**Who needs it and why**
- Rehabilitation clinics, served by our dealers, need a powered lower-limb exoskeleton for people who cannot walk unaided. The wearer balances on two forearm crutches, with no support frame or tether.
- A clinic also wants a wearer to carry a relay torch while both hands hold the crutches.

**Fit**
- Wearers up to 100 kg, in their own shoes
- Hip axis to knee axis 390 to 460 mm; knee axis to underside of shoe 440 to 530 mm; hip breadth 320 to 410 mm
- The dealer or therapist sets lengths and width without tools
- Passes an 850 mm doorway at every setting, crutches aside

**Performance**
- Hip: 15° back to 95° forward. Knee: straight to 100°. Ankle: 10° toe up, 20° toe down
- Hip and knee: 55 N m continuous, 120 N m peak for slow rising, 160°/s
- The toe must clear the floor in swing
- 48 V; 2 hours at a mean 150 W
- 24.6 kg at most, with crutches, torch and holder

**Safety**
- If power fails, bent knees must not give way, and a helper must still be able to seat the wearer
- A helper can steady the wearer from behind with a 300 N pull
- An emergency stop in the helper's reach, which a wall or chair cannot press
- 25 mm finger gaps where covers close on each other (ISO 13854)

**Torch**
- Grip 37 mm across at its foot, 47 mm at 250 mm up; 640 mm long; 0.5 kg
- The holder bears a 200 N lean and comes off without tools

**Making**
- 100 a year, in our machining and fitting shop
- Our mould tools open straight, without side cores; our tumbler takes pieces up to 300 mm

---

**What the legs and the floor ask**

1. **Weight goes to the floor.** A soft suit would hang the machine on a wearer who cannot carry it. I use rigid links outside each leg, standing on foot plates. At push-off one foot takes 1,000 N on the ball, 140 mm ahead of the ankle: 140 N m.

2. **Drive hip and knee, spring the ankle.** A driven ankle needs another motor, reducer and main bearing: 453 + 420 + 270 g, or 2.3 kg for two before housings. Mass is the hardest target, so a spring lifts the toe: 212 N × 26 mm = 5.5 N m. The wearer's foot and shoe, 1.9 kg at 50 mm, ask 0.9 N m, and the machine's own foot adds about 0.5.

**Four joints from one drive**

3. **Strain wave gear and flat motor.** A linear actuator on a 60 mm crank keeps only 39 mm of lever 50° off square, so 120 N m asks 3.1 kN. Direct drive by an 85 mm motor with a 13 mm stack and 1.4 N m needs 40 stacks, or 520 mm. With an 80:1 cup gear at 75 % efficiency, 55 N m asks 0.92 N m of that motor, and 120 N m asks 2.0 of its 3.9 N m. At 160°/s it turns at 2,130 rpm. The gear is rated at 63 N m, 137 N m peak; I size the structure for 137.

4. **Structure of the drive.** A 50 × 80 × 13 crossed roller bearing carries the link alone, which keeps drum and cap to 112 mm. Shims 0.04 mm over their measured room let the screws clamp both rings. Housings are 7075-T6, lobed round their screws to save mass.

5. **Brakes at the knees only.** Half of 100 kg over a 120 mm lever bends each knee with about 60 N m. A 1.32 N m spring-applied brake on the motor shaft holds 105 N m through the gear. The hips have none, so a helper can seat a wearer whose knees are locked; after an emergency stop their windings are shorted for damping, and with a dead pack two relays on each hip's board, which rest closed, do the same.

6. **Ends of travel.** A C-shaped block meets the link at −21° and 108° at the hip, −2° and 112° at the knee. Hardened 6 mm dowels take the blow in shear. A cup turning with the link covers the nips.

**One frame for many bodies**

7. **Slides instead of sets of links.** Exchange links need tools and dealer stock. Bars of 35 × 12 mm run in milled channels in thigh and shank; 50 × 16 mm bars run in the pelvic beam. An index plunger sets 10 mm steps, a lever clamps out the play, and a pin in a slot ends the travel. Each leg bar's slot keeps a 1.5 mm web, which carries the lever's thrust across.

8. **Hip plate.** It is 12 mm thick for 97 N m sideways in single stance, and thinned to 8 mm where the link swings and in the hip slider's socket, and to 4.7 mm round the drive's output seal. A 30 mm arc joins seat and arm.

9. **Cuffs.** Thigh cuffs push from behind and the shin pad from in front, which holds the knee straight.
   - Shin: 137 N m / 125 mm = 1,096 N. In the bracket's 32 × 8 mm neck, 75 mm from the load, that is 240 MPa, or about 280 with the cuff slid 12 mm inward.
   - Upper thigh: 137 / 190 mm = 721 N, and 254 MPa at the bracket's screw holes.
   - Both brackets are 7075-T6, which yields near 500 MPa; their fatigue is still to be reckoned.

10. **Feet.** A 10 mm plate keeps an unthreaded rail from ankle to ball. The tray is open at the toe for longer shoes. Film sensors lie under free rubber pads 2.2 mm proud of the tray, so the shoe loads them.

**Back, helper and torch**

11. **Battery.** 48 V × 7 Ah = 336 Wh. The pack drops into a keyed tray from above.

12. **Handles guard the stop.** They reach 152 mm behind the back plate and the stop button 139 mm, so a wall meets the handles first. A narrow chair back can pass between them, so a collar moulded on the back case stands 145 mm out round the button; its 70 mm bore lets three fingers or the heel of a hand in. A 300 N side pull gives 150 N × 115 mm = 17 N m above each plug of the 14 × 2 mm tube: 87 MPa, where 6061-T4 yields near 145.

13. **Torch on the waist arm.** A post on the thigh would swing with each step. A curved arm slides onto a tongue at the left waist arm under one thumb screw. A reed switch senses it, and the controller then stops that hip at 85°, short of the post.

**Cables**

14. One 6 mm harness a leg carries power, enable and CAN. It crosses behind the beam and loops behind the hip; a thin lead loops behind knee and ankle to the sole. Slit grommets let most leg covers come off with plugs in place.

**Making at 100 a year**

- Plates, lids and cuff brackets: laser-cut 7075, then milled, drilled or bent. Back plate, thigh plates, shank links and torch arm exceed the tumbler's 300 mm, so the mill breaks their edges.
- Links, bars, beam and ankle blocks: milled from bar, cross holes in jigs.
- Housings, flanges and shafts: turned.
- Drums, thigh housings, caps, hub covers, back case and foot trays: moulded. Each tool serves both sides. Open ends and notches lean 3° where cavity and core shut, so no side core is needed.
- Handed covers, waist cover, battery tray and torch socket: sintered PA12, which spares pairs of tools.
- Cuff shells: PP bent hot. Belts, pads and straps: cut fabric with hook and loop.
- Bought: motors, reducers, brakes, bearings, seals, levers, plungers, battery, computer, switches, relays, connectors and crutches.

**Assembly and service**

1. Build each motor, then close it onto its reducer and output.
2. Pin the ankle blocks to the shank bars and screw them to the feet.
3. Lay bars into links, close lids, fit levers and plungers.
4. Screw drives to plates and add the stops. Join the knee plates to the thigh bars, fit the thigh covers, then hang each link on its output and close it with the hub cover. Fit the cuffs.
5. Lay hip sliders into the beam, close it with the back plate, fit belts, boards, case and battery.
6. Bolt on the legs, plug the harnesses into the hip boards, zero encoders, try the stop circuit.
7. Fit the arm covers and the torch holder.

For service, the cap and encoder parts screw off before the drive is opened.

**Check against the brief**

- Wearer of 100 kg: to be tested. With no help from the crutches, I estimate about 160 MPa where the leg bars are slotted for their stop pins: 99 from bending sideways, 57 fore and aft, and 3 of thrust. With the machine's own weight and the notches of slots and index holes, left out here, they pass their endurance limit, though not yield. The same 1,000 N on the very edge of the toe would take the foot plate past that limit, though not to yield. The slots are 6 mm wide for 5 mm pins, since 14 mm would bring the bars to 200 MPa. Bars and foot plates need stouter sections, and are then to be tested for fatigue.
- Leg lengths: met, 380 to 490 mm and about 403 to 573 mm. Own shoes: met for soles up to about 120 mm wide at the ball and 90 mm at the heel; long ones reach out at the open toe.
- Hip breadth: met, 285 to 465 mm. At the narrowest setting the upper cuffs' bands can brush.
- Setting without tools: met for lengths and width. Cuff positions need a key.
- Doorway: met, 752 mm at the widest.
- Joint ranges: met at knee and ankle (15° up, 25° down), and at the hips without the torch holder. With it on, the left hip misses 95°. Will 85° do for the buyer there?
- Torque and speed: met by rating, 63 and 137 N m, 183°/s. The current limit gives the full peak only up to about 90°/s. The motors sit in closed drums without fans, so their heat at continuous torque is to be tested.
- Toe clearance: spring torque met; gait to be tested.
- 48 V, 2 hours: met with a new pack, 2.2 hours by rated capacity; below 300 Wh an aged one misses, so a larger pack or a replacement date must be set, and an aged one tested.
- Mass: missed. I estimate 28.5 kg against 24.6 kg, to be weighed. No cheap change sheds 3.9 kg, and stronger brakes, bars and foot plates add more: will the buyer accept that?
- Power failure: met on both feet up to a knee lever somewhat short of 210 mm, where the wearer alone uses up the brakes' 105 N m. Missed in deeper bends, and on one leg from somewhat short of 105 mm, unless the crutches help. The knees need stronger brakes, sized for wearer and machine on the hardest bend of rising, sitting down and walking, on one foot or both; above 137 N m, gear and structure must be reckoned again. The model below doesn't have them yet, which holds up its release. A dead pack would also end the hips' damping, but for the relays that then short their windings. Seating to be tested.
- Helper's pull: the tube bears it at mid-handle, by the working above; one near an end can bring a leg to as much as 173 MPa, past yield, so the handles must be aged to T6 after bending. That pull and the screwed feet are to be tested. Stop in reach: met, between the handles, 1,122 mm up at the leg lengths drawn. Guarded stop: met by 13 mm for a wall or a wide chair back, which meets the handles. A chair back narrower than the 230 mm between them, or with its top edge low on the button, meets the collar, 6 mm higher than the button's head. Only the end of something narrower than the collar's 70 mm could still reach in; a chair post might, so the button must sit deeper.
- Finger gaps: met at hip and knee, missed at the waist. At the narrowest setting each arm cover closes to 12 mm from the waist cover; the width slides must end 15 mm sooner a side, at 315 mm of hip breadth, with their index holes moved 5 mm to suit. The top cover's front falls back to keep over 25 mm from the hip drum's neck. The shank cover's top is cut aslant, with its rear screw lower than the front one, so the folded knee leaves 26 mm. The shortest thigh leaves about 28 mm at the arm cover; a slide that went on to 370 mm would leave 20.
- Torch: the socket holds the grip in two tapered bands with 0.3 mm of room. 200 N straight down gives about 30 MPa of bending in the arm, met there; 200 N sideways asks 200 × 294 / 17.5 mm = 3.4 kN of the thumb screw, more than fingers can set, so the joint needs a longer seat and a clamping lever. That joint and a sideways push high on the post are to be tested. Removal without tools: met. Lit, it burns 300 mm ahead of the hips, near the head; a flame trial in wind must set the arm's reach.
- Shop limits: met, with no side cores, and no piece over 300 mm in the tumbler. Volume: not shown until the shop hours for 100 a year are worked out.
- Other weak spots: the waist belt closes only from 945 to 1,150 mm, so slighter wearers need a smaller one, not drawn yet; the cuff brackets' bends in 7075-T6, R36 in 6 mm at the thigh and R52 in 8 mm at the shin, are tight and need a crack check; with the foot off the floor, the knee's peak torque can load a thigh cuff beyond the 721 N of its sum, for which the brackets must be reckoned, then tested; the crutch with a radio button is not a stock item.

design.py (build123d, millimetres) builds the pieces and their assembly, and ends with product, the parts list, where each made piece names the folder of its shop programs. Its other words: bodies: what moves as one, the first standing still; joins: how the copies of a body hold; joints: a tree, each at 0 in the pose drawn; stops: copies that meet at the end of a range; couples: gears, screws, belts and cables; springs: their two ends; cables: drawn only; order: each copy with the way it comes from, and how far; show: about six seconds of the product at work; stands: false if it is held, hung or bolted down; carries: the load of its use; yearly: how many are made in a year; spec: the ratings, loads, sizes and flows of such a product; drives: what moves each axis; tools: tool points with their payload; balances: it walks, flies, swims or balances; tolerances: datums, sizes and fits that matter, by piece. Part 1 of 5:

FILE: design.py
"""Powered lower-limb rehabilitation exoskeleton, with its crutches and torch holder.

Leg pieces are drawn in their joint's frame: z along the joint's axis, outward from the plate that
carries the drive; y up; x to the rear on the left leg. Back pieces have z to the rear of the back plate.
"""
import math
from collections import defaultdict, namedtuple

from build123d import *


# ---------------------------------------------------------------- skeleton
ANKLE_Z, SHANK, THIGH = 80, 430, 400
KNEE_Z = ANKLE_Z + SHANK
HIP_Z = KNEE_Z + THIGH
WAIST = 100  # hip axis up to the middle of the waist arms and the pelvic beam
DRIVE_X = 184  # centre plane to the outer face of the hip and thigh plates
BACK_Y = 139  # hip axis to the back plate's rear face
HIP_RANGE, KNEE_RANGE, ANKLE_RANGE = (-21, 108), (-2, 112), (-15, 25)  # flexion and toe down count positive
WIDTH_RANGE, THIGH_RANGE, SHANK_RANGE = (-10, 80), (-20, 90), (-90, 80)  # travel of the fitting slides; a shorter thigh would pinch a finger at the arm cover

# ---------------------------------------------------------------- shop sizes
FIT, MILLED_FIT = 0.04, 0.16  # a spigot is this much under a bored or a milled recess
SEAT = 0.01  # a bearing's journal is this much over its bore, k5
TIGHT, SLIP = 0.03, 0.02  # a hole is this much under a pressed dowel, or over a slipped or bonded part
PLAY = 0.1  # round a sliding bar, each side
LEAD_IN, REAM_ROOM = 0.4, 1
WALL, STOUT_WALL, DRAFT = 2, 2.5, 1  # covers; stout where they are knocked, pressed or loaded
SHUT_OFF = 3  # lean of a moulding's open end or notch, where cavity and core shut on each other
SLOPE, SHUT_SLOPE = math.tan(math.radians(DRAFT)), math.tan(math.radians(SHUT_OFF))
PITCH = {2: 0.4, 3: 0.5, 4: 0.7, 5: 0.8, 6: 1, 8: 1, 20: 1.5}  # M8 and M20 are fine threads
CLEAR = {3: 3.4, 4: 4.5, 5: 5.5, 6: 6.6}
BOSS_D, PILOT_D = 9, 2.3  # cover bosses for thread-forming screws 2.9
HARNESS_D, LEAD_D, GROMMET = 6, 2.5, 3  # a grommet's hole is this much over its cable
FINGER = 26  # left between the covers when the knee is folded; ISO 13854 asks 25

# ---------------------------------------------------------------- drive, the same at hips and knees
MAIN_BORE, MAIN_OD, MAIN_W, MAIN_Z = 50, 80, 13, -3  # crossed roller bearing 50 x 80 x 13
MAIN_TOP = MAIN_Z + MAIN_W
RING_SHIM_T, NIP = 0.3, 0.04  # each ring's shim is picked this much thicker than its measured room, so that the screws clamp the ring
RING_SHIM_Z = MAIN_Z - RING_SHIM_T + NIP
RATIO = 80  # strain wave cup set, size 25
SPLINE_OD, SPLINE_W, SPLINE_PCD, SPLINE_N, SPLINE_Z = 85, 10, 75, 12, 36
TEETH_D, SET_LENGTH = 63.5, 37
FLEX_BOSS, FLEX_BORE, FLEX_PCD, FLEX_N, FLEX_T = 40, 20, 30, 8, 5.3
WAVE_BORE, WAVE_HUB, WAVE_H = 11, 25, 15.2
WAVE_TOP = SPLINE_Z + WAVE_H
FLEX_Z = WAVE_TOP - SET_LENGTH
FLEX_WASHER_T, FLEX_WASHER_BORE = 2, FLEX_BORE + 0.3
FLEX_DOWEL_D, FLEX_DOWEL_IN = 4, 7  # four dowels between the screws carry the peak torque by themselves
FLEX_DOWEL_ZONE = 0.02  # position of their holes, in the flange and as ordered in the flexspline
FLEX_DOWEL_HOLE = FLEX_DOWEL_D + SLIP + 2 * FLEX_DOWEL_ZONE  # the flexspline's holes take up both zones
KEY_W, KEY_L, KEY_DEPTH = 4, 10, 2.5  # key DIN 6885 A 4 x 4
KEY_Z = SPLINE_Z + WAVE_H / 2
CLIP_T, CLIP_SLOT, WAVE_GROOVE = 1, 1.1, 10.5  # circlips DIN 471
STATOR_OD, STATOR_ID, STACK, WINDING_H, STACK_Z = 85, 63, 13, 5.5, 61.5  # frameless motor 85 x 13
STATOR_SEAT = STATOR_OD + 0.05  # room for the adhesive
LEAD_R, LEAD_ANGLES = 36.5, (70, 90, 110)
WINDING_TOP, COIL_GAP, THERMISTOR_W, THERMISTOR_ANGLE = STACK_Z + STACK + WINDING_H, 1, 4, 200  # a thermistor is bonded between two coils
ROTOR_BORE, ROTOR_L, ROTOR_Z = 51, STACK + 4, STACK_Z - 2
BALL_BORE, BALL_OD, BALL_W = 15, 28, 7  # rotor bearings 6902
IN_SEAL, OUT_SEAL, ROD_SEAL = (15, 24, 5), (60, 68, 4), (3, 6, 2)  # lip seals: shaft, bore, width
HOUSING_D, SPLIT_Z, MOUNT_TOP = 103, 42, 84  # the two housings meet at SPLIT_Z
SPIGOT_D, REDUCER_WAIST, MOTOR_WAIST = 85, (84, 12, SPLIT_Z - 9), (89.5, SPLIT_Z + 5, MOUNT_TOP - 5)  # waists between the rims: diameter, from, to
BULKHEAD_Z, BULKHEAD_TOP, BOSS_OD, WINDING_ROOM = 52, 55, 34, 82.6  # motor mount
BEARING_WAIST, CUP_WAIST = (88.5, 8.5, 13), (80, 14, 22)  # the reducer mount is turned thinner above its threads and round the cup
LOBE_ROOT, LOBE_W, LOBE_BLEND = 91, 9, 7.5  # the housings' rims are cut back between their screws
FRONT_BALL_Z, REAR_BALL_Z = 59, 74
BOSS_TOP = FRONT_BALL_Z + BALL_W
DISH_D, DISH_Z, SHIELD_Z, SHIELD_TOP, WAVE_WASHER_H = 61, 79, MOUNT_TOP - 2, 86.5, 1.4  # the end shield is dished between the windings
HUB_SEAT, HUB_PRESS, HUB_Z, HUB_WEB, HUB_BORE = 18, 0.06, 68, 5, 45  # rotor hub on the shaft
BRAKE_D, BRAKE_H, BRAKE_BORE, BRAKE_PCD, BRAKE_SINK, BRAKE_Z = 56, 14.5, 20, 50, 3, MOUNT_TOP  # spring-applied brake, fitted at the knees
BRAKE_DISC_D, BRAKE_DISC_Z, BRAKE_DISC_T, SQUARE, SQUARE_Z = 41, 1.3, 2.6, 12, BRAKE_Z - 1  # its disc rides on a square of the shaft
RING_Z, RING_H, RING_BORE, RING_OD, RING_POLES = 100, 3, 22, 32, 20  # motor encoder's pole ring
RING_TOP = RING_Z + RING_H
SHAFT_START, SHAFT_END, STUD_M, STUD_L = SPLINE_Z - 2.5, 90, 8, 10  # the pole ring's hub screws into the shaft's end
STUD_PILOT, STUD_PILOT_Z = 9, SHAFT_END - 2.5  # and is centred by a pilot above its thread
SHAFT_BORE, ROD_D, ROD_SEAT, ROD_Z, ROD_M, ROD_THREAD = 4.2, 3, 3 + SLIP, 11, 2, 4.5  # the angle rod runs through the motor shaft
ROD_BUSH_OD, ROD_BUSH_L, ROD_JOURNAL, JOURNAL_Z = 6, 4, ROD_D - FIT, SHAFT_END - 2  # a sintered bush in the ring hub centres it just under its magnet
MAGNET_D, MAGNET_H, HOLDER_FLATS, HOLDER_Z, HOLDER_ROOM = 6, 2.5, 8, 95, 14  # its solid magnet sits in a holder that screws off
ENCODER_Z, DECK, DECK_OD, DECK_ID, DECK_POST = RING_TOP + 2, (99.5, 102.5), 57, 36, 6  # the encoder board's face, and the bracket under it
FOOT_D, FOOT_R, FOOT_ANGLES = 8, 34.5, (0, 135, 250)
COLLAR_D, COLLAR_TOP = 60, SHIELD_TOP + 2  # the bracket's three feet are bored to fit a collar on the end shield
FLANGE_TOP, OUT_PILOT, OUT_PCD, DOWEL_D, DOWEL_IN = 21, 20, 39, 5, 8  # output flange
PLATE_PCD, TIE_PCD = 93, 95
NOTCH_D, NOTCH_Y = 18, 54.5  # cable way along the housings
DRUM_D, DRUM_L, DRUM_BLEND, CAP_L, CROWN_D, DISC_D, DISC_T = 110, 86, 4, 26, 66, 58, 1
CAP_TOP, CAP_SEAM = DRUM_L + CAP_L, 0.6  # a vee seam runs round the drum under the cap
CAP_SEAT = ENCODER_Z + 2  # where the cap's screws bear
MOULDED_FIT = 0.4
LIP_BORE, LIP_OD, LIP_Z = HOUSING_D + MOULDED_FIT, 107, DRUM_L - 2.5  # the cap's lip centres the drum, and passes knocks to the end shield's rim


def polar(r, angle):
    return r * math.cos(math.radians(angle)), r * math.sin(math.radians(angle))


def bolt_circle(d, count, start=0):
    return [polar(d / 2, start + 360 * k / count) for k in range(count)]


def pairs(x, ys):
    return [(side * x, y) for y in ys for side in (-1, 1)]


SPLINE_SCREWS, FLEX_SCREWS = bolt_circle(SPLINE_PCD, SPLINE_N), bolt_circle(FLEX_PCD, FLEX_N)
TIE_SCREWS, PLATE_SCREWS = bolt_circle(TIE_PCD, 6), bolt_circle(PLATE_PCD, 8, -67.5)
OUT_DOWELS, FLEX_DOWELS = bolt_circle(OUT_PCD, 2, 90), bolt_circle(FLEX_PCD, 4, 180 / FLEX_N)
OUT_SCREWS = [p for k, p in enumerate(bolt_circle(OUT_PCD, 10, 90)) if k % 5]
CAP_SCREWS = [polar(24, a) for a in (90, 235, 305)]
BRAKE_SCREWS, BRACKET_FEET = bolt_circle(BRAKE_PCD, 3, 60), [polar(FOOT_R, a) for a in FOOT_ANGLES]
LEADS = [polar(LEAD_R, a) for a in (*LEAD_ANGLES, THERMISTOR_ANGLE)]

# ---------------------------------------------------------------- links, bars and plates
PLATE_T, PLATE_D, SHIM_T = 8, 108, 4
HIP_PLATE_T, THROAT_R, SWEEP_PLAY = 12, 30, 1.5
SINK_D, SINK = 7.5, 4.3  # the plates' screws lie sunk under the swinging link
BAR_W, BAR_T, BAR_R = 35, 12, 3
BAR_Z = -PLATE_T - SHIM_T - BAR_T / 2  # middle of the sliding bars
LINK_W, LINK_T, LINK_HUB, LID_T = 54, 16, 66, 3
LINK_OUT = BAR_Z + BAR_T / 2 + PLAY
LINK_IN = LINK_OUT - LINK_T
THIGH_LINK, SHANK_LINK, CHANNEL_FROM = 245, 318, 56  # below the joint's axis
CHANNEL_W, CHANNEL_T, CHANNEL_R = BAR_W + 2 * PLAY, BAR_T + 2 * PLAY, 7.5
RAIL_X, RAIL_W = (LINK_W + CHANNEL_W) / 4, (LINK_W - CHANNEL_W) / 2  # the channel's walls
RECESS_D, RECESS_T = 50, 6
HUB_COVER_BORE, HUB_COVER_DEPTH, HUB_COVER_T = PLATE_D + 2, 15, 1.5
COVER_SINK_D, COVER_SINK = 6, 3  # heads of the cover screws in the links
SEAM, SEAM_DEPTH = 38, 0.5  # groove across the link above its end
OVERLAP, STOP_UP = 60, 50  # least overlap, and the stop pin above the link's end
LEVER_UP, PLUNGER_UP = {THIGH_LINK: 37, SHANK_LINK: 15}, {THIGH_LINK: 13, SHANK_LINK: 40}  # the thigh's knob stands free below the cuff bracket
LEVER_WAY = {THIGH_LINK: (0, 0, 1), SHANK_LINK: (0, -1, 0)}  # each lever points clear of its plunger's knob
INDEX_PITCH, INDEX_D, INDEX_DEPTH = 10, 4.2, 4.5
STOP_SLOT, HIP_SLOT = 6, 20  # a leg bar's stop slot is little wider than its pin, for strength; a hip bar's is wide, to save mass
BAR_WEB = 1.5  # a leg bar is slotted from both faces; the web between them carries the lever's thrust across
SLIDER_FROM, SLIDER_SCREWS, SLIDER_DOWELS = 58, pairs(9, (70, 106)), [(0, 66), (0, 110)]  # thigh slider, above the knee
STOP_OD, STOP_ID, STOP_T = PLATE_D, 76, 10
# A hardened dowel behind each end of a stop takes the link's blow in shear, and a screw beside it holds the stop down
STOP_PCD, STOP_DOWEL_D, STOP_DOWEL_L, STOP_DOWEL_IN, STOP_SCREW_ANGLE = 95, 6, 16, 7.5, 12
DOWEL_SLOT_L, DOWEL_SLOT_W = STOP_DOWEL_D + 1, STOP_DOWEL_D + FIT  # the second dowel stands in a slot that points at the first
HIP_STOP_ENDS, KNEE_STOP_ENDS = (-12, 102), (78, 225)  # angles of the dowels, between the drive's screws
HIP_SWING, KNEE_SWING = (-HIP_RANGE[1], -HIP_RANGE[0]), KNEE_RANGE  # of the links, toward the rear
NECK_W, ARM_H, ARM_FRONT, ARM_END = 36, 62, -26, 168  # hip plate
POCKET_W, POCKET_FROM, POCKET_TO, POCKET_T, POCKET_R = 84, 122, 293, 4.5, 10  # thigh plate
RIB_W, SKIN_T = 12, 1.5  # the servo board stands on two ribs across the pocket
SIDE_POCKET, KNEE_LOOP = ((19, 42), (73, 110)), (33, 88)  # the sole lead leaves by the rear one of two holes; the other is a vent

# ---------------------------------------------------------------- leg covers
HOUSING_W, HOUSING_H, HOUSING_TOP, BEVEL = 96, 34, 298, 7
HOUSING_SCREWS, NECK_SCREWS = pairs(27, (64, 116)), pairs(11, (62,))
TOP_COVER_FROM, TOP_COVER_TO, TOP_COVER_SCREWS = 49, 215, pairs(RAIL_X, (-63.5,))
TOP_COVER_TAPER = 22  # its front falls back toward the top, and stays over 25 from the drum's neck at full flexion (ISO 13854, finger)
SHANK_COVER = [(-58, 32, 18), (-265, 32, 18), (-345, 28, 11)]  # rows: y, half width, outer face
SHANK_COVER_SCREWS = [(-RAIL_X, -83), (RAIL_X, -102), *pairs(RAIL_X, (-200,))]  # of a left cover, which is cut back further at the rear
ANKLE_RELIEF = 20  # the ankle swings under this much of the shank cover on the shortest leg
NECK_H, ARM_COVER_H = 22, 38
ARM_COVER = [(-36, 22, 22), (-32, 30, 32), (-22, 34, ARM_COVER_H), (150, 34, ARM_COVER_H), (168, 34, 35), (180, 34, 27), (186, 34, 16)]  # rows: x, half height, outer face
ARM_COVER_SCREWS, ARM_COVER_SEAT = [(-17, 84), (164, WAIST)], 32
HIP_LOOP, CALF_LOOP = (-62, 15), (-160, -3.5)  # y and z of the grommets in the covers' rear walls
ARM_LOOP = (158, 10.3)  # x and z of the grommet under the waist arm

# ---------------------------------------------------------------- ankle and foot
PIN_D, PIN_GROOVE, PIN_HEAD, BUSH_OD, BUSH_L, BUSH_RIM, BUSH_FLANGE = 12, 11.5, 17, 14, 6, 20, 1  # the pin floats in three steel-backed bushes
TAIL, TAIL_W, FACET = 40, 18, 8  # the bar keeps its width round the pin, and ends in a tail, whose tip has a facet for each stop
FORK_W, FORK_FLOOR, FORK_REAR_FLOOR = BAR_T + 2 * BUSH_FLANGE + 2 * PLAY, -13, -17
BLOCK_W = FORK_W + 2 * BUSH_L
WINDOW = [-polar(TAIL, a)[1] - math.copysign(polar(TAIL_W / 2, a)[0], a) for a in ANKLE_RANGE[::-1]]  # the facets land flat on its walls
WINDOW_Y, SPRING_ARM, PLUG_M, PLUG_L = (-51, -11), 26, 20, 10
SPRING_OD, SPRING_WIRE, SPRING_COILS, SPRING_FREE, SPRING_L = 18, 2.6, 12, 81, 61  # 212 N, or 5.5 N m, lift the toe; 45 long on the toe-down stop, solid at 39
BLOCK_NOSE, BLOCK_TOE, BLOCK_HEEL = -TAIL_W / 2 - SPRING_L - PLUG_L, -54, 28
BLOCK_SCREWS = (-47, -33, 21)
FOOT_X, SOLE_T, FOOT_PLATE_T, TRAY_T = 97, 2, 10, 3
TRAY_Z = SOLE_T + FOOT_PLATE_T
TRAY_ROOT_R = TRAY_T / 2  # inside, between the tray's floor and its wall
LUG_X = DRIVE_X + BAR_Z - FOOT_X
HEEL_HALF, BALL_HALF, HEEL_Y, TOE_Y = 49, 64, 80, -215  # the tray's floor is 292 long, and open at the toe for a longer shoe
TRAY_SCREWS = pairs(36, (52,)) + pairs(38, (12,)) + pairs(48, (-183,))  # none in the rail that carries the push-off
SENSOR_YS, SENSOR_W, SENSOR_T, SENSOR_ROOM, SENSOR_DEPTH = (35, -140), 56, 0.2, 62, 1
PAD_W, PAD_T, PAD_PLAY = 50, 5, 0.5  # each sensor's pad stands free in an opening of the tray and 2.2 proud of its floor, so the shoe rests on it
SEAT_T, WIRE_Y, WIRE_SLOT = 3, 60, (7, 4)  # the plate's skin under a sensor; the lead's groove, wide and deep
ANKLE_ROOT, TOE_ROOT, EYE_PITCH = (12, TRAY_Z + 48, 50), (-128, TRAY_Z + 18, 72), 18  # y, z and slope where the foot loops are riveted

# ---------------------------------------------------------------- pelvis and back unit
HIP_BAR_W, HIP_BAR_T, HIP_BAR_FROM, HIP_BAR_SUNK = 50, 16, 12, 4
HIP_BAR_TO = DRIVE_X - HIP_PLATE_T + HIP_BAR_SUNK
HIP_BAR_Y = BACK_Y + PLAY + HIP_BAR_T / 2
HIP_BAR_SCREWS = (-16, 0, 16)
BEAM_L, BEAM_H, BEAM_T = 300, 70, 20
BEAM_SLOT_H, BEAM_SLOT_T = HIP_BAR_W + 2 * PLAY, HIP_BAR_T + 2 * PLAY
BEAM_LEVER_X, BEAM_PLUNGER_X, BEAM_STOP_X = 130, 105, 110
BEAM_WINDOW = (170, 34)
BEAM_SCREWS = [p for x in (60, 141) for p in pairs(x, (-30, 30))]
WAIST_COVER_T, WAIST_COVER_SEAT, WAIST_COVER_SCREWS = 48, BEAM_T + 4.5, pairs(135, (-15,))
HARNESS_WAY, HARNESS_LIP = 70, 28  # the opening from this cover into the back case: its width, and the y of its blunt edge on the bevel
BACK_T, BACK_HALF, BACK_TOP = 5, 132, 270
HANDLE_X, HANDLE_YS, HANDLE_D, HANDLE_R, HANDLE_OUT = 122, (85, 225), 14, 35, 145  # they reach beyond the stop button, and meet a wall or a chair first
HANDLE_WALL, HANDLE_PLUG_D, HANDLE_PLUG_L = 2, 9.8, 30  # tube, with a threaded plug bonded into each end
CASE_HALF, CASE_FROM, CASE_TO, CASE_T, CASE_DRAFT, EAR_T = 94, 39, 268, 100, 2, 3
CASE_SCREWS = pairs(100, (70, 240))
BATTERY_W, BATTERY_H, BATTERY_T, BATTERY_Y, BATTERY_Z = 150, 130, 70, 150, 4
BATTERY_SCREW_Y, BATTERY_SCREW_L, BATTERY_THREAD, BATTERY_TRAY_SCREWS = 236, 30, 14, pairs(83, (160, 235))
BATTERY_RIB, BATTERY_RIB_Z, BATTERY_TRAY_H = (3, 6), 20, 95  # a rib on one wall of the tray lets the pack in one way only
BATTERY_SCREW_SEAT = BATTERY_Z + BATTERY_T + BATTERY_SCREW_L - BATTERY_THREAD + 2
DOCK_FLANGE, DOCK_BODY, DOCK_SUNK, DOCK_T, DOCK_SCREW_X = (50, 18), (30, 12), 5, 2, 20.5
STOP_BUTTON_AT, ROCKER_AT, JACK_AT = (-35, 112), (35, 115), (35, 84)
STOP_COLLAR_D, STOP_COLLAR_H = 70, 45  # it stands higher than the button's head, but less far out than the handles

# ---------------------------------------------------------------- boards
BOARD_T, BOARD_R, BOARD_HOLE, SPACER = 1.6, 2, 3.2, 5
BOARD_PIN, BOARD_PIN_L, BOARD_PIN_HOLE = 3, 8, 3.05
Board = namedtuple("Board", "length width holes sockets pins", defaults=((),))  # sockets: reference -> piece, x, y, the way its mouth faces; pins: its dowels
ENCODER_BOARD = Board(68, 28, pairs(24, (-8,)), {"J1": ("Encoder connector", -23.5, 13, 90), "J2": ("Thermistor connector", 33, 0, 0)}, pairs(18.5, (-10.5,)))
SERVO_BOARD = Board(100, 50, pairs(46, (-21, 21)), {
    "J1": ("Bus connector", 50, 8.7, 0), "J2": ("Bus connector", 50, -8.7, 0), "J3": ("Motor connector", -50, -8, 180),
    "J4": ("Encoder connector", -49, 9, 180), "J5": ("Signal connector", -35, 20.5, 90), "J6": ("Brake connector", -25.5, 20.5, 90)})
POWER_BOARD = Board(108, 90, pairs(49, (-36, 40)), {
    "J1": ("Battery connector", -36, 20, 90), "J2": ("Harness connector", 26, -31, 90), "J3": ("Harness connector", -26, -31, 90),
    "J4": ("Signal connector", -49, 7, 0), "J5": ("Switch connector", 14, 39, 90), "J6": ("Computer connector", -49, -8, 0),
    "J7": ("Charger connector", 33, 36, 90)})
COMPUTER = Board(56, 85, pairs(24, (-38, 38)), {})
HIP_BOARD_AT, KNEE_BOARD_Y, POWER_BOARD_AT, COMPUTER_AT = (80, WAIST), 200, (30, 92), (-55, 93)
Socket = namedtuple("Socket", "deep wide high plug upright pegs peg_d", defaults=((), 0))  # the plug stands out of the mouth, or on top if upright
SOCKETS = {
    "Bus connector": Socket(10, 15.6, 7.4, 10, False, [(-4.7, -2.35), (-4.7, 2.35)], 3), "Motor connector": Socket(12, 13, 5.2, 10, False, [(-13.2, y) for y in (-3.5, 0, 3.5)], 1.9),
    "Encoder connector": Socket(4.2, 13.2, 4.2, 3, False), "Signal connector": Socket(4.2, 8.2, 4.2, 3, True), "Brake connector": Socket(4.5, 6, 6, 2, True),
    "Thermistor connector": Socket(4.2, 5.8, 4.2, 3, False), "Computer connector": Socket(4.2, 13.2, 4.2, 3, True), "Harness connector": Socket(7.4, 15.6, 10, 6, True),
    "Battery connector": Socket(8.2, 15.6, 14, 8, True, [(0, -3.6), (0, 3.6)], 4.5), "Charger connector": Socket(5.2, 10.2, 10, 8, True, [(0, -2.5), (0, 2.5)], 1.8)}
SOCKETS["Switch connector"] = SOCKETS["Brake connector"]
SOCKETS["Damping relay"] = Socket(29, 12.7, 15.7, 0, False)  # soldered in like a socket, but takes no plug
HIP_BOARD = SERVO_BOARD._replace(sockets=SERVO_BOARD.sockets | {"K1": ("Damping relay", 22, 7, 0), "K2": ("Damping relay", 22, -7, 0)})  # the knees' boards leave these places empty

# ---------------------------------------------------------------- belts, cuffs and straps
# A strap runs both ways from the middle of one flat: a number is a straight, a pair is a bend (radius, angle).
# `out` lays it that far outside the run. `window` leaves only a rim. `eye` is a pair of rivet holes that far from its end.
Strap = namedtuple("Strap", "run t high out corner back holes eye window", defaults=(0, 0, None, (), 0, False))
BINDING_SEAM = 1  # where a binding's two ends meet
RIM, RIVET_HOLE, BRACKET_T, BRACKET_R, SHELL_T, BAND_T, BELT_T = 5, 4.1, 6, 36, 4, 3, 4
FLAP_T, WEBBING_T, CUFF_PAD_T, BACK_PAD_T, LINER_T, BELT_WASHER_T = 2, 1.5, 5, 5, 3, 1.2
CUFF_GAP = 5  # beside a thigh band, for its flap and the heads of the bracket's screws


def cuff_run(half, deep):
    """Half of a closed cuff, from its rear flat round to the seam in front."""
    return [18, (half - 18, 90), deep - 2 * half + 26, (half - 8, 90), 7.5]


def belt_run(half):
    """Half of a belt, from its rear flat round to the seam in the crowned front."""
    (crown, angle), (cos, sin) = BELT_CROWN, polar(1, BELT_CROWN[1])
    front = (half - 8 - crown * sin - 6 * cos) / (1 - sin)
    side = BELT_DEEP - (half - 60) - crown * (1 - cos) - 6 * sin - front * cos
    return [60, (half - 60, 90), side, (front, 90 - angle), 6, BELT_CROWN, 7.5]


def hoop(strap):
    """The binding along the upper or lower edge of a closed band."""
    return Strap(strap.run, strap.t + 1, RIM, strap.out - 1)


def bound(strap):
    """A pad's cloth and the binding round it."""
    trim = lambda run: run and [*run[:-1], run[-1] - RIM]
    cloth = strap._replace(run=trim(strap.run), back=trim(strap.back), high=strap.high - 2 * RIM, corner=strap.corner - RIM)
    return cloth, strap._replace(holes=(), window=True)


def cuff_bracket(half, rear, front, high):
    """From behind the thigh round to the link's inner face."""
    reach = BAND_T + SHELL_T
    return Strap([half + BAND_T + CUFF_GAP - BRACKET_R, (BRACKET_R - reach, 90), rear + reach - BRACKET_R + front], BRACKET_T, high, reach, 6, [20],
                 [(x, z, CLEAR[6]) for x, z, _ in CUFF_NUTS])


BELT_CROWN, BELT_DEEP, CHEST_HALF, WAIST_HALF = (200, 26), 244, 134, 167
CHEST_Z, WAIST_BELT_Z, TRUNK_Z, PANEL_Z = 1192, 1091, 1146, 1155
BELT_REAR = BACK_Y - BACK_T - SHELL_T - BELT_T
BELT_SCREWS = [(x, z, CLEAR[5]) for x, z in pairs(48, (-22, 22))]
TRUNK_SCREWS = [(x, z + level - TRUNK_Z, d) for level in (WAIST_BELT_Z, CHEST_Z) for x, z, d in BELT_SCREWS]
CHEST_BELT = Strap(belt_run(CHEST_HALF), BELT_T, 98, holes=BELT_SCREWS)
WAIST_BELT = Strap(belt_run(WAIST_HALF), BELT_T, 80, holes=BELT_SCREWS)
_, (WAIST_REAR_R, _), WAIST_SIDE, (WAIST_FRONT_R, _), *_ = WAIST_BELT.run
# Belts, bands and straps are faced with loop cloth. A flap of hook tape bridges each opening; with 60 of grip left on each side,
# the chest closes from 880 to 1250 round, the waist from 945 to 1150, the thigh from 465 to 620 and from 390 to 500.
CHEST_FLAP = Strap([8, BELT_CROWN, 6, CHEST_BELT.run[3], 70], FLAP_T, 90, BELT_T, 8)
WAIST_FLAP = Strap([8, BELT_CROWN, 6, (WAIST_FRONT_R, 25), 6], FLAP_T, 72, BELT_T, 4)
TRUNK_SHELL = Strap([60, (WAIST_REAR_R, 35), 26], SHELL_T, 190, BELT_T, 24, holes=TRUNK_SCREWS)
BACK_PAD = Strap([60], BACK_PAD_T, 190, -BACK_PAD_T, 12, holes=[(x, z, 11) for x, z, _ in TRUNK_SCREWS])
BACK_LINER = BACK_PAD._replace(t=LINER_T, out=-BACK_PAD_T - LINER_T, holes=())  # covers the screw heads that lie in the pad
PANEL_STRAP, PANEL_STRAP_ANGLE = Strap([1.5, (BELT_CROWN[0], 3.5), 3.5], WEBBING_T, 200, BELT_T + FLAP_T, 2), 12
CHEST_PANEL, PANEL_BINDING = bound(Strap([8, (BELT_CROWN[0], 20), 17], 4, 135, PANEL_STRAP.out + WEBBING_T, 14))
BELT_TAB, TAB_BINDING = bound(Strap([WAIST_SIDE / 2, (WAIST_REAR_R, 10), 16], 3, 84, BELT_T, 12, [WAIST_SIDE / 2, (WAIST_FRONT_R, 26), 16]))
BELT_LOOP, LOOP_ANGLE = Strap([1.5, (WAIST_FRONT_R, 8), 4], 2, 96, BELT_T + FLAP_T, 2), 52
SLEEVE_HOLE = 9.2
CUFF_NUTS = [(x, z, SLEEVE_HOLE) for x, z in pairs(10, (0,))]  # the flanges of two sleeve nuts clamp a band to its shell
UPPER_HALF, UPPER_REAR, UPPER_DEEP, UPPER_DOWN = 66, 68, 146, 190  # upper thigh band, below the hip
LOWER_HALF, LOWER_REAR, LOWER_DEEP, LOWER_UP = 55, 50, 120, 85  # lower thigh band, above the knee
CUFF_SHIFT = 9  # spare holes in its bracket set a cuff this far forward or back
UPPER_SCREWS, LOWER_SCREWS = pairs(RAIL_X, (-UPPER_DOWN,)), pairs(9, (LOWER_UP,))
UPPER_BAND = Strap(cuff_run(UPPER_HALF, UPPER_DEEP), BAND_T, 66, holes=CUFF_NUTS)
LOWER_BAND = Strap(cuff_run(LOWER_HALF, LOWER_DEEP), BAND_T, 94, holes=CUFF_NUTS)
UPPER_FLAP = Strap([8, (UPPER_HALF - 8, 90), 35], FLAP_T, 66, BAND_T, 2)
LOWER_FLAP, LOWER_FLAP_BINDING = bound(Strap([8, (LOWER_HALF - 8, 90), 32], FLAP_T, 76, BAND_T, 8))
UPPER_KEEPER, UPPER_KEEPER_ANGLE = Strap([3.5], WEBBING_T, 72, BAND_T + FLAP_T, 1), 22
LOWER_KEEPER, LOWER_KEEPER_ANGLE = Strap([1.5, (LOWER_HALF - 8, 10), 2.5], WEBBING_T, 82, BAND_T + FLAP_T, 1), 14
UPPER_PAD = Strap([18, (UPPER_HALF - 18, 35), 12], CUFF_PAD_T, 64, -CUFF_PAD_T, 10)
LOWER_PAD = Strap([18, (LOWER_HALF - 18, 35), 12], CUFF_PAD_T, 72, -CUFF_PAD_T, 10)
UPPER_SHELL = Strap([18, (UPPER_HALF - 18, 50), 16], SHELL_T, 62, BAND_T, 14, [18, (UPPER_HALF - 18, 30), 16], CUFF_NUTS)  # its wing between the legs is the shorter
LOWER_SHELL = Strap([18, (LOWER_HALF - 18, 50), 16], SHELL_T, 70, BAND_T, 14, holes=CUFF_NUTS)
UPPER_BRACKET, LOWER_BRACKET = cuff_bracket(UPPER_HALF, UPPER_REAR, 42, high=42), cuff_bracket(LOWER_HALF, LOWER_REAR, 28, high=32)
SHIN_X, SHIN_FRONT, SHIN_DOWN, SHIN_PAD_DROP = 88, -82, 125, 22
SHIN_RUN, SHIN_FLANK, FOAM_T = [12, (30, 45), 20, (30, 45)], 28, 6
SHIN_PAD, SHIN_PAD_BINDING = bound(Strap([*SHIN_RUN, SHIN_FLANK], 5, 164, 0, 20, holes=[(0, SHIN_PAD_DROP, 20)]))
SHIN_LINER = Strap(SHIN_RUN[:3], FOAM_T, 108, -FOAM_T, 19)  # firm foam, bonded over the pad and over the sleeve nut that lies sunk in it
SHIN_SHELL = Strap(SHIN_RUN[:3], SHELL_T, 102, 5, 19, holes=[(0, 0, SLEEVE_HOLE)])
CALF_R = 42
SHIN_STRAP = Strap([*SHIN_RUN, SHIN_FLANK, (CALF_R, 90), 13.5], 2, 64, 5 + SHELL_T, holes=[(0, 0, SLEEVE_HOLE)])
SHIN_FLAP = Strap([14, (CALF_R, 80), 4], FLAP_T, 54, SHIN_STRAP.out + SHIN_STRAP.t, 2)  # closes the strap behind the calf
SHIN_HOOP = Strap(SHIN_STRAP.run, SHIN_STRAP.t, RIM, SHIN_STRAP.out)
POST_W, POST_L, POST_H, POST_R, POST_SCREWS, SHIN_SCREWS = 16, 12, 54, 1, (-30, 11), (-21, 21)  # the shin bracket's post
POST_DROP = 8  # it reaches this far below the bracket, where the head of its lower screw shows
SHIN_SEAT = LINK_OUT + LID_T  # the bracket's leg lies on the post and runs on across the link's lid
POST_X, SHIN_SCREW_Y, SHIN_RAIL_SCREWS = DRIVE_X + SHIN_SEAT - POST_W / 2, -(LINK_W + POST_L) / 2, pairs(RAIL_X, (-SHIN_DOWN,))
SHIN_FACE, SHIN_R, SHIN_T, SHIN_NECK = SHIN_FRONT - SHIN_STRAP.out - SHIN_STRAP.t, 52, 8, 32
SHIN_REACH = DRIVE_X + SHIN_SEAT - SHIN_X
SHIN_BRACKET = Strap([SHIN_REACH - SHIN_R, (SHIN_R, 90), SHIN_SCREW_Y - SHIN_FACE - SHIN_R], SHIN_T, POST_H, 0, 0, [40])
SHIN_BLADE = [(-42, 23, 6), (SHIN_REACH - SHIN_R, 23, 0)]  # the bracket's flat end: x, half height, corner radius
SHIN_LEG = [(SHIN_FACE + SHIN_R, POST_H / 2, 0), (-27, POST_H / 2, 6), (-15, 15, 10), (LINK_W / 2 + 1, 7, 3)]  # and its leg: y, half height, corner radius
SHIN_WAIST = (SHIN_BLADE[-1][1], SHIN_NECK / 2, SHIN_LEG[0][1])  # half heights at the start, the middle and the end of its bend
SHIN_SLOTS = [(-14, 68, DOWEL_D + 0.7), (0, 30, CLEAR[6]), (14, 68, DOWEL_D + 0.7)]  # height, length, width
SLIDE_W, SLIDE_H, SLIDE_T = 40, 46, 3
ANKLE_LOOP = Strap([2.5, (HEEL_HALF - 6, 90), 60], 3, 40, 0.8, 4, [2.5], eye=10)  # a foot loop is two such halves, which its flap joins
ANKLE_FLAP, ANKLE_FLAP_BINDING = bound(Strap([6, (HEEL_HALF - 6, 30), 30], 3, 44, 3.8, 18, [6, (HEEL_HALF - 6, 45), 20]))
TOE_LOOP = Strap([6.5, (BALL_HALF - 14, 90), 17], 4, 48, 0, 10, [6.5], eye=10)
TOE_FLAP, TOE_FLAP_BINDING = bound(Strap([14, (BALL_HALF - 14, 35), 42], 3, 42, 4, 18, [14, (BALL_HALF - 14, 25), 20]))

# ---------------------------------------------------------------- torch holder
TORCH_X, TORCH_Y, TORCH_UP, TORCH_LEAN = 116, -300, 112, 3  # the post crosses its arm TORCH_UP above the hip
TORCH_BLOCK_X, TORCH_BLOCK_L, TORCH_BLOCK_W, TORCH_SEAT = -6, 35, 20, ARM_COVER_H + 1  # the block on the hip plate
TONGUE_W, TONGUE_H, TONGUE_PLAY, TORCH_KNOB_L = 10, 7, 0.4, 20  # the arm's fork slides onto the block's tongue
TORCH_BLOCK_SCREWS = [(TORCH_BLOCK_X + x, y) for x, y in pairs(11, (TORCH_UP,))]
REED_L, REED_H, REED_T, REED_PITCH, REED_TOP = 23, 14, 6, 14, 34.5  # a reed switch under the block senses a magnet in the arm
REED_Y, REED_MAGNET = TORCH_UP - TORCH_BLOCK_W / 2, (TORCH_BLOCK_X + 7, TORCH_UP - 12)
TORCH_ARM_HOLES = [(x, TORCH_UP + z) for x in (-150, -90) for z in (-8, 8)]
POST_FLAT, POST_FLAT_TOP, TORCH_SCREWS = 9, 22, (-8, 8)
POST_FOOT, POST_TOP, POST_BORE, SOCKET_H, SOCKET_FLOOR = -28, 195, 44, 108, 4
SOCKET_BORE = [(70, 0), (60, 0), (53, 5.5), (14, 5), (8, 0), (0, 0)]  # height over the floor, and relief between the two bands that hold the torch
TORCH_ARM_R, TORCH_ARM_T = 70, 8
TORCH_ARM_Y = TORCH_Y + POST_FLAT + TORCH_ARM_T  # the inner face of the arm's front end
TORCH_ARM = Strap([DRIVE_X + TORCH_SEAT - TORCH_X - TORCH_ARM_R, (TORCH_ARM_R, 90), TORCH_BLOCK_X + TORCH_BLOCK_L / 2 - TORCH_ARM_Y - TORCH_ARM_R], TORCH_ARM_T, 38, 0, 8, [14],
                  [(*polar(z, 90 + TORCH_LEAN), CLEAR[6]) for z in TORCH_SCREWS])
TORCH_FOOT_D, TORCH_MID_D, TORCH_TOP_D, TORCH_GRIP_L, TORCH_HEAD_L = 37, 47, 62, 250, 388

# ---------------------------------------------------------------- crutches
CRUTCH_TIPS = {1: (596, -500), -1: (-452, -705)}
CRUTCH_AIMS = {1: (343, -157, 800), -1: (-309, -354, 800)}  # the top of each shaft
CRUTCH_TWISTS = {1: -18, -1: 4}
CRUTCH_COLLAR, CRUTCH_SHAFT, CRUTCH_GRIP, CRUTCH_CUFF, FERRULE_D = 555, 885, 925, (65, 1160), 44

# ---------------------------------------------------------------- turned profiles
# Outside and inside, each from the lower end up: diameter, z and, at some corners, a chamfer.
Profile = namedtuple("Profile", "outside inside")
REDUCER_MOUNT = Profile(
    [(SPIGOT_D - MILLED_FIT, MAIN_Z + 0.2, LEAD_IN), (SPIGOT_D - MILLED_FIT, 0), (HOUSING_D, 0, LEAD_IN), (HOUSING_D, SPLIT_Z, LEAD_IN)],
    [(MAIN_OD + SLIP, MAIN_Z + 0.2, LEAD_IN), (MAIN_OD + SLIP, MAIN_TOP), (74, MAIN_TOP), (74, 23), (67, 23), (67, SPLINE_Z), (SPLINE_OD, SPLINE_Z),
     (SPLINE_OD, SPLIT_Z - 0.8, 0.2), (SPLINE_OD + 2.6, SPLIT_Z - 0.8), (SPLINE_OD + 2.6, SPLIT_Z)])
MOTOR_MOUNT = Profile(
    [(HOUSING_D, SPLIT_Z, LEAD_IN), (HOUSING_D, MOUNT_TOP, LEAD_IN)],
    [(SPLINE_OD, SPLIT_Z, 0.2), (SPLINE_OD, BULKHEAD_Z), (IN_SEAL[1], BULKHEAD_Z, LEAD_IN), (IN_SEAL[1], BULKHEAD_Z + IN_SEAL[2]),
     (22, BULKHEAD_Z + IN_SEAL[2]), (22, FRONT_BALL_Z), (BALL_OD + SLIP, FRONT_BALL_Z), (BALL_OD + SLIP, BOSS_TOP, LEAD_IN),
     (WINDING_ROOM, BOSS_TOP), (WINDING_ROOM, MOUNT_TOP)])
END_SHIELD = Profile(
    [(BOSS_OD, REAR_BALL_Z, LEAD_IN), (BOSS_OD, DISH_Z), (DISH_D, DISH_Z, LEAD_IN), (DISH_D, SHIELD_Z), (STATOR_OD, SHIELD_Z, LEAD_IN), (STATOR_OD, MOUNT_TOP),
     (HOUSING_D, MOUNT_TOP, LEAD_IN), (HOUSING_D, SHIELD_TOP, LEAD_IN), (COLLAR_D - FIT, SHIELD_TOP), (COLLAR_D - FIT, COLLAR_TOP, LEAD_IN)],
    [(BALL_OD, REAR_BALL_Z, LEAD_IN), (BALL_OD, REAR_BALL_Z + BALL_W + WAVE_WASHER_H), (22, REAR_BALL_Z + BALL_W + WAVE_WASHER_H), (22, BRAKE_Z),
     (BRAKE_D + FIT, BRAKE_Z), (BRAKE_D + FIT, COLLAR_TOP, LEAD_IN)])
OUTPUT_FLANGE = Profile(
    [(OUT_PILOT - FIT, LINK_IN, LEAD_IN), (OUT_PILOT - FIT, LINK_OUT), (MAIN_BORE + SEAT, LINK_OUT, LEAD_IN), (MAIN_BORE + SEAT, MAIN_TOP),
     (58, MAIN_TOP), (58, FLEX_Z - 1.2, LEAD_IN), (FLEX_BOSS, FLEX_Z - 1.2), (FLEX_BOSS, FLEX_Z), (FLEX_BORE - FIT, FLEX_Z), (FLEX_BORE - FIT, FLANGE_TOP, LEAD_IN)],
    [(0, LINK_IN), (0, FLANGE_TOP)])
SEAL_SLEEVE = Profile([(OUT_SEAL[0], LINK_OUT, 0.8), (OUT_SEAL[0], RING_SHIM_Z, 0.2)], [(MAIN_BORE + 0.05, LINK_OUT, LEAD_IN), (MAIN_BORE + 0.05, RING_SHIM_Z, LEAD_IN)])
STUD_SEAT = [(STUD_PILOT, STUD_PILOT_Z - 0.3), (STUD_PILOT, SHAFT_END, 0.3)]
MOTOR_SHAFT = Profile(
    [(WAVE_BORE - 0.02, SHAFT_START, LEAD_IN), (WAVE_BORE - 0.02, WAVE_TOP), (BALL_BORE + SEAT, WAVE_TOP, 0.6), (BALL_BORE + SEAT, BOSS_TOP),
     (HUB_SEAT, BOSS_TOP), (HUB_SEAT, HUB_Z - 1.2), (21, HUB_Z - 1.2), (21, HUB_Z), (HUB_SEAT + HUB_PRESS, HUB_Z), (HUB_SEAT + HUB_PRESS, REAR_BALL_Z, LEAD_IN),
     (BALL_BORE + SEAT, REAR_BALL_Z), (BALL_BORE + SEAT, SQUARE_Z - 1.5), (BALL_BORE - 0.2, SQUARE_Z - 0.5), (BALL_BORE - 0.2, SHAFT_END, LEAD_IN)],
    [(ROD_SEAL[1], SHAFT_START), (ROD_SEAL[1], SHAFT_START + ROD_SEAL[2]), (SHAFT_BORE, SHAFT_START + ROD_SEAL[2]), (SHAFT_BORE, STUD_SEAT[0][1]), *STUD_SEAT])
ROTOR_HUB = Profile(
    [(ROTOR_BORE - 0.03, ROTOR_Z, LEAD_IN), (ROTOR_BORE - 0.03, ROTOR_Z + ROTOR_L), (54, ROTOR_Z + ROTOR_L), (54, DISH_Z - 1, LEAD_IN)],
    [(HUB_BORE, ROTOR_Z, LEAD_IN), (HUB_BORE, HUB_Z), (HUB_SEAT, HUB_Z, LEAD_IN), (HUB_SEAT, HUB_Z + HUB_WEB), (HUB_BORE, HUB_Z + HUB_WEB), (HUB_BORE, DISH_Z - 1, LEAD_IN)])
RING_HUB = Profile(
    [(STUD_M, SHAFT_END - STUD_L, 0.6), (STUD_M, STUD_PILOT_Z), (STUD_PILOT - FIT, STUD_PILOT_Z, 0.2), (STUD_PILOT - FIT, SHAFT_END), (BRAKE_BORE - 2, SHAFT_END, LEAD_IN),
     (BRAKE_BORE - 2, RING_Z - 1), (24, RING_Z - 1), (24, RING_Z), (RING_BORE - FIT, RING_Z), (RING_BORE - FIT, RING_TOP, LEAD_IN)],
    [(SHAFT_BORE, SHAFT_END - STUD_L), (SHAFT_BORE, HOLDER_Z - 1), (HOLDER_ROOM, HOLDER_Z - 1), (HOLDER_ROOM, RING_TOP)])
ANGLE_ROD = Profile(
    [(ROD_D, ROD_Z), (ROD_D, JOURNAL_Z), (ROD_JOURNAL, JOURNAL_Z), (ROD_JOURNAL, HOLDER_Z, 0.15), (ROD_M, HOLDER_Z), (ROD_M, HOLDER_Z + ROD_THREAD, 0.3)],
    [(0, ROD_Z), (0, HOLDER_Z + ROD_THREAD)])
ANKLE_PIN = Profile(
    [(PIN_D - FIT, -BLOCK_W / 2 - 2.5, LEAD_IN), (PIN_D - FIT, BLOCK_W / 2), (PIN_HEAD, BLOCK_W / 2), (PIN_HEAD, BLOCK_W / 2 + 3, 1.2)],
    [(0, -BLOCK_W / 2 - 2.5), (0, BLOCK_W / 2 + 3)])
HANDLE_PLUG = Profile([(HANDLE_PLUG_D, 0, 0.2), (HANDLE_PLUG_D, HANDLE_PLUG_L, 0.8)], [(0, 0), (0, HANDLE_PLUG_L)])
TORCH_POST = Profile(
    [(26, POST_FOOT, 5), (26, 40), (30, 85), (38, 130), (49, 172), (53, 172, 1), (53, POST_TOP, 1)],
    [(0, POST_FOOT), (0, 35), (22, 35), (22, 104), (28, 104), (33, 130), (POST_BORE - 1, POST_TOP - 21), (POST_BORE, POST_TOP - 21), (POST_BORE, POST_TOP, LEAD_IN)])

# ================================================================ modelling helpers
UP = (Align.CENTER, Align.CENTER, Align.MIN)
DOWN = (Align.CENTER, Align.CENTER, Align.MAX)

def chamfered(profile):
    """The same profile as plain corners (radius, z), with its chamfers cut."""
    corners = [*profile.outside, *profile.inside[::-1]]
    points = [Vector(c[0] / 2, c[1]) for c in corners]
    cut = []
    for k, (corner, at) in enumerate(zip(corners, points)):
        beside = (points[k - 1], points[(k + 1) % len(points)])
        ends = [at + (p - at).normalized() * corner[2] for p in beside] if len(corner) > 2 else [at]
        cut.append([(p.X, p.Y) for p in ends])
    count = len(profile.outside)
    return Profile(sum(cut[:count], []), sum(cut[count:], [])[::-1])


def outline(corners):
    """A face through corners (x, y) or (x, y, radius)."""
    face = Face(Wire.make_polygon([c[:2] for c in corners]))
    for x, y, radius in (c for c in corners if len(c) > 2 and c[2]):
        face = face.fillet_2d(radius, [face.vertices().sort_by_distance((x, y, 0))[0]])
    return face if face.normal_at().Z > 0 else -face


def symmetric(corners):
    """Corners on +x, and the same again on -x."""
    return [*corners, *((-x, *rest) for x, *rest in corners[::-1])]


def spun(corners, mode=Mode.ADD):
    revolve(Plane.XZ * outline(corners), Axis.Z, mode=mode)


def turned(profile):
    outside, inside = chamfered(profile)
    spun(outside + inside[::-1])


def groove(d, z0, z1):
    spun([(d / 2, z0), (DRUM_D, z0), (DRUM_D, z1), (d / 2, z1)], Mode.SUBTRACT)


def posts(spots, d, z0, z1, mode=Mode.ADD):
    """Cylinders along z."""
    with Locations(*[(x, y, min(z0, z1)) for x, y in spots]):
        Cylinder(d / 2, abs(z1 - z0), align=UP, mode=mode)


def tapers(spots, d, z0, z1, mode=Mode.ADD):
    """Drafted cylinders: d across at z0, and wider toward z1."""
    with Locations(*[facing((x, y, z0), (0, 0, z1 - z0)) * Rot(0, 0, -90) for x, y in spots]):
        Cone(d / 2, d / 2 + SLOPE * abs(z1 - z0), abs(z1 - z0), align=UP, mode=mode)


def holes(spots, d, z0, z1):
    posts(spots, d, z0, z1, Mode.SUBTRACT)


def block(x, y, z, mode=Mode.ADD):
    """A box between the limits on each axis."""
    with Locations([(min(x), min(y), min(z))]):
        Box(*(abs(b - a) for a, b in (x, y, z)), align=Align.MIN, mode=mode)


def slab(face, z0, z1, mode=Mode.ADD):
    extrude(Pos(0, 0, z0) * face, amount=z1 - z0, dir=(0, 0, 1), mode=mode)


def rounded(x, y, radius):
    """A rectangle between limits, with round corners."""
    return outline([(x[0], y[0], radius), (x[1], y[0], radius), (x[1], y[1], radius), (x[0], y[1], radius)])


def about(size, middle=0):
    return middle - size / 2, middle + size / 2


def facing(at, way):
    """A place on a face, with its z pointing out of the face."""
    return Location(Plane(at, z_dir=way))


def on_top(spots, z):
    return [Pos(x, y, z) for x, y in spots]


def underneath(spots, z):
    return [Pos(x, y, z) * Rot(180, 0, 0) for x, y in spots]


def bored(mouths, d, depth):
    with Locations(*mouths):
        Cylinder(d / 2, depth, align=DOWN, mode=Mode.SUBTRACT)


def run_out(m):
    """How much deeper than its thread a blind hole is drilled."""
    return 3 * PITCH[m]


def tapped(mouths, m, depth):
    bored(mouths, m - PITCH[m], depth + run_out(m))
    bored(mouths, m, depth)


# A set of like holes. kind: drill, ream or tap go through; blind, flat (a counterbore), blind ream and blind tap don't.
Holes = namedtuple("Holes", "kind mouths d depth sink", defaults=(0,))


def drilled(*sets):
    for kind, mouths, d, depth, sink in sets:
        (tapped if kind == "blind tap" else bored)(mouths, d, depth)
        if kind == "blind":
            with Locations(*[mouth * Pos(0, 0, -depth) for mouth in mouths]):
                Cone(0, d / 2, 0.3 * d, align=DOWN, mode=Mode.SUBTRACT)
        if kind == "blind ream":
            bored(mouths, reamer_pilot(d), depth + REAM_ROOM)
        if sink:
            sunk(mouths, sink)


def reamer_pilot(d):
    return d - 0.25 if d > 13 else round(d - 0.2, 1)


def sunk(mouths, d):
    """Cones of 90 degrees, d wide at the face: countersinks and lead-ins."""
    with Locations(*mouths):
        Cone(max(d / 2 - 4, 0.5), d / 2, min(4, d / 2 - 0.5), align=DOWN, mode=Mode.SUBTRACT)


def countersink(m):
    return 2.24 * m  # ISO 10642


def hood(half, low, high, inset=0):
    """Section of a cover: open side at low, outer face at high, bevelled and blended toward both flanks."""
    flank, face, radius = half - inset, high - inset, 8 - inset
    return outline(symmetric([(flank, low), (flank - SLOPE * (high - BEVEL - low), high - BEVEL - 0.62 * inset, radius), (half - 2 * BEVEL - 0.24 * inset, face, radius)]))


def across(y):
    """The plane of a leg cover's section at that height."""
    return Plane.XZ.offset(-y)


def cable_slit(mouth, cable_d, rim):
    """A grommet's hole, slit down to the cover's rim, so that the cover comes off with the plugs in place."""
    bored([mouth * Pos(0, 0, 1)], cable_d + GROMMET, WALL + 2)
    at, way = mouth.position, mouth.z_axis.direction
    slit = rounded((0, at.Z - rim + 1), about(cable_d + 0.5), 0)
    extrude(Plane(at + way, x_dir=(0, 0, -1), z_dir=way) * slit, amount=-WALL - 2, mode=Mode.SUBTRACT)


def flank_mouth(half, rim, y, z):
    """A place on the drafted rear flank of a leg cover."""
    return facing((half - SLOPE * (z - rim), y, z), (1, 0, 0))


def right_hand(left):
    with BuildPart() as piece:
        add(mirror(left, Plane.YZ, mode=Mode.PRIVATE))
    return piece.part


def course(run, out):
    """The lines and arcs of a run, seen from above."""
    at, way, edges = Vector(0, -out), Vector(1, 0), []
    for step in run:
        if isinstance(step, tuple):
            centre = at + way.rotate(Axis.Z, 90) * (step[0] + out)
            edges.append(Edge.make_tangent_arc(at, way, centre + (at - centre).rotate(Axis.Z, step[1])))
        else:
            edges.append(Edge.make_line(at, at + way * step))
        at, way = edges[-1] @ 1, edges[-1] % 1
    return edges


def strap_blank(strap):
    """A strap without its holes."""
    def side(out):
        return [e.mirror(Plane.YZ) for e in course(strap.back or strap.run, out)], course(strap.run, out)

    inner, outer = side(strap.out), side(strap.out + strap.t)
    ends = [Edge.make_line(a[-1] @ 1, b[-1] @ 1) for a, b in zip(inner, outer)]
    with BuildPart() as blank:
        slab(Face(Wire([*inner[0], *inner[1], *outer[0], *outer[1], *ends])), *about(strap.high))
        if strap.corner:
            tips = [end.center() + Vector(0, 0, z) for end in ends for z in about(strap.high)]
            fillet([blank.edges().sort_by_distance(tip)[0] for tip in tips], strap.corner)
    return blank.part


def rolled(strap):
    """A flat blank laid round its run."""
    with BuildPart() as piece:
        add(strap_blank(strap))
        if strap.window:
            add(strap_blank(bound(strap)[0]._replace(out=strap.out - 1, t=strap.t + 2)), mode=Mode.SUBTRACT)
            block((0, BELT_DEEP), about(2 * BELT_DEEP), about(BINDING_SEAM), Mode.SUBTRACT)
        for x, z, d in strap.holes:
            bored([facing((x, -strap.out, z), (0, 1, 0))], d, strap.t)
        if strap.eye:
            with Locations(*[facing((0, loop_depth(strap), z), (1, 0, 0)) for z in about(EYE_PITCH)]):
                Hole(RIVET_HOLE / 2)
    return piece.part


def loop_depth(strap):
    """From the crown of a foot loop to its rivets."""
    return strap.run[1][0] + strap.run[2] - strap.eye


# ================================================================ drive: made pieces
REDUCER_MOUNT_HOLES = [Holes("tap", underneath(PLATE_SCREWS, 0), 4, BEARING_WAIST[1]), Holes("tap", on_top(TIE_SCREWS, SPLIT_Z), 4, SPLIT_Z - REDUCER_WAIST[2]),
                       Holes("blind tap", on_top(SPLINE_SCREWS, SPLINE_Z), 4, 8)]


def lobes(screws):
    """A lobe for each screw; the wires pass between two of them."""
    with BuildSketch() as sketch:
        Circle(LOBE_ROOT / 2)
        with Locations(*[Rot(0, 0, math.degrees(math.atan2(y, x))) for x, y in screws]):
            Rectangle(HOUSING_D / 2 + 2, LOBE_W, align=(Align.MIN, Align.CENTER))
        fillet([v for v in sketch.vertices() if math.hypot(v.X, v.Y) < TIE_PCD / 2], LOBE_BLEND)
    return sketch.face()


def scallop(screws, z0, z1):
    slab(rounded(about(DRUM_D + 10), about(DRUM_D + 10), 0) - lobes(screws), z0, z1, Mode.SUBTRACT)


def make_reducer_mount():
    with BuildPart() as mount:
        turned(REDUCER_MOUNT)
        for waist in (REDUCER_WAIST, BEARING_WAIST, CUP_WAIST):
            groove(*waist)
        drilled(*REDUCER_MOUNT_HOLES)
        scallop(PLATE_SCREWS, 0, BEARING_WAIST[1])
        scallop(TIE_SCREWS, REDUCER_WAIST[2], SPLIT_Z)
    return mount.part


TIE_HOLES = Holes("drill", on_top(TIE_SCREWS, MOUNT_TOP), CLEAR[4], MOUNT_TOP - SPLIT_Z)


def make_motor_mount():
    with BuildPart() as mount:
        turned(MOTOR_MOUNT)
        groove(*MOTOR_WAIST)
        seat = STATOR_SEAT / 2
        spun([(BOSS_OD / 2, BULKHEAD_TOP), (WINDING_ROOM / 2, BULKHEAD_TOP), (WINDING_ROOM / 2, STACK_Z), (seat, STACK_Z),
              (seat, MOUNT_TOP - LEAD_IN), (seat + LEAD_IN, MOUNT_TOP), (BOSS_OD / 2, MOUNT_TOP)], Mode.SUBTRACT)
        drilled(TIE_HOLES)
        scallop(TIE_SCREWS, SPLIT_Z, MOTOR_WAIST[1])
        scallop(TIE_SCREWS, MOTOR_WAIST[2], MOUNT_TOP)
    return mount.part


END_SHIELD_HOLES = [Holes("drill", on_top(TIE_SCREWS + LEADS, SHIELD_TOP), CLEAR[4], SHIELD_TOP - SHIELD_Z),
                    Holes("tap", on_top(BRACKET_FEET, SHIELD_TOP), 3, SHIELD_TOP - SHIELD_Z), Holes("tap", on_top(BRAKE_SCREWS, BRAKE_Z), 3, BRAKE_Z - DISH_Z)]


def make_end_shield():
    with BuildPart() as shield:
        turned(END_SHIELD)
        drilled(*END_SHIELD_HOLES)
        holes([(0, NOTCH_Y)], NOTCH_D, SHIELD_Z, SHIELD_TOP)
    return shield.part


OUTPUT_FLANGE_HOLES = [Holes("blind tap", on_top(FLEX_SCREWS, FLEX_Z), 4, 10), Holes("blind ream", on_top([(0, 0)], FLANGE_TOP), ROD_SEAT, FLANGE_TOP - ROD_Z),
                       Holes("blind tap", underneath(OUT_SCREWS, LINK_OUT), 5, 11.5), Holes("blind ream", underneath(OUT_DOWELS, LINK_OUT), DOWEL_D - TIGHT, DOWEL_IN),
                       Holes("blind tap", underneath([(0, 0)], LINK_IN), 4, 10), Holes("blind ream", on_top(FLEX_DOWELS, FLEX_Z), FLEX_DOWEL_D - TIGHT, FLEX_DOWEL_IN)]


def make_output_flange():
    with BuildPart() as flange:
        turned(OUTPUT_FLANGE)
        drilled(*OUTPUT_FLANGE_HOLES)
    return flange.part


def make_seal_sleeve():
    with BuildPart() as sleeve:
        turned(SEAL_SLEEVE)
    return sleeve.part


def make_flexspline_washer():
    with BuildPart() as washer:
        Cylinder(FLEX_BOSS / 2, FLEX_WASHER_T, align=UP)
        Hole(FLEX_WASHER_BORE / 2)
        holes(FLEX_SCREWS, CLEAR[4], 0, FLEX_WASHER_T)
    return washer.part


SHAFT_GROOVE = (WAVE_GROOVE, SPLINE_Z - CLIP_SLOT, SPLINE_Z)
KEY_SEAT = Plane((0, WAVE_BORE / 2 - KEY_DEPTH, KEY_Z), x_dir=(0, 0, 1), z_dir=(0, 1, 0))
SHAFT_THREAD = Holes("blind tap", on_top([(0, 0)], SHAFT_END), STUD_M, STUD_L + 2)


def brake_square(play=0):
    return rounded(about(SQUARE + play), about(SQUARE + play), 1)
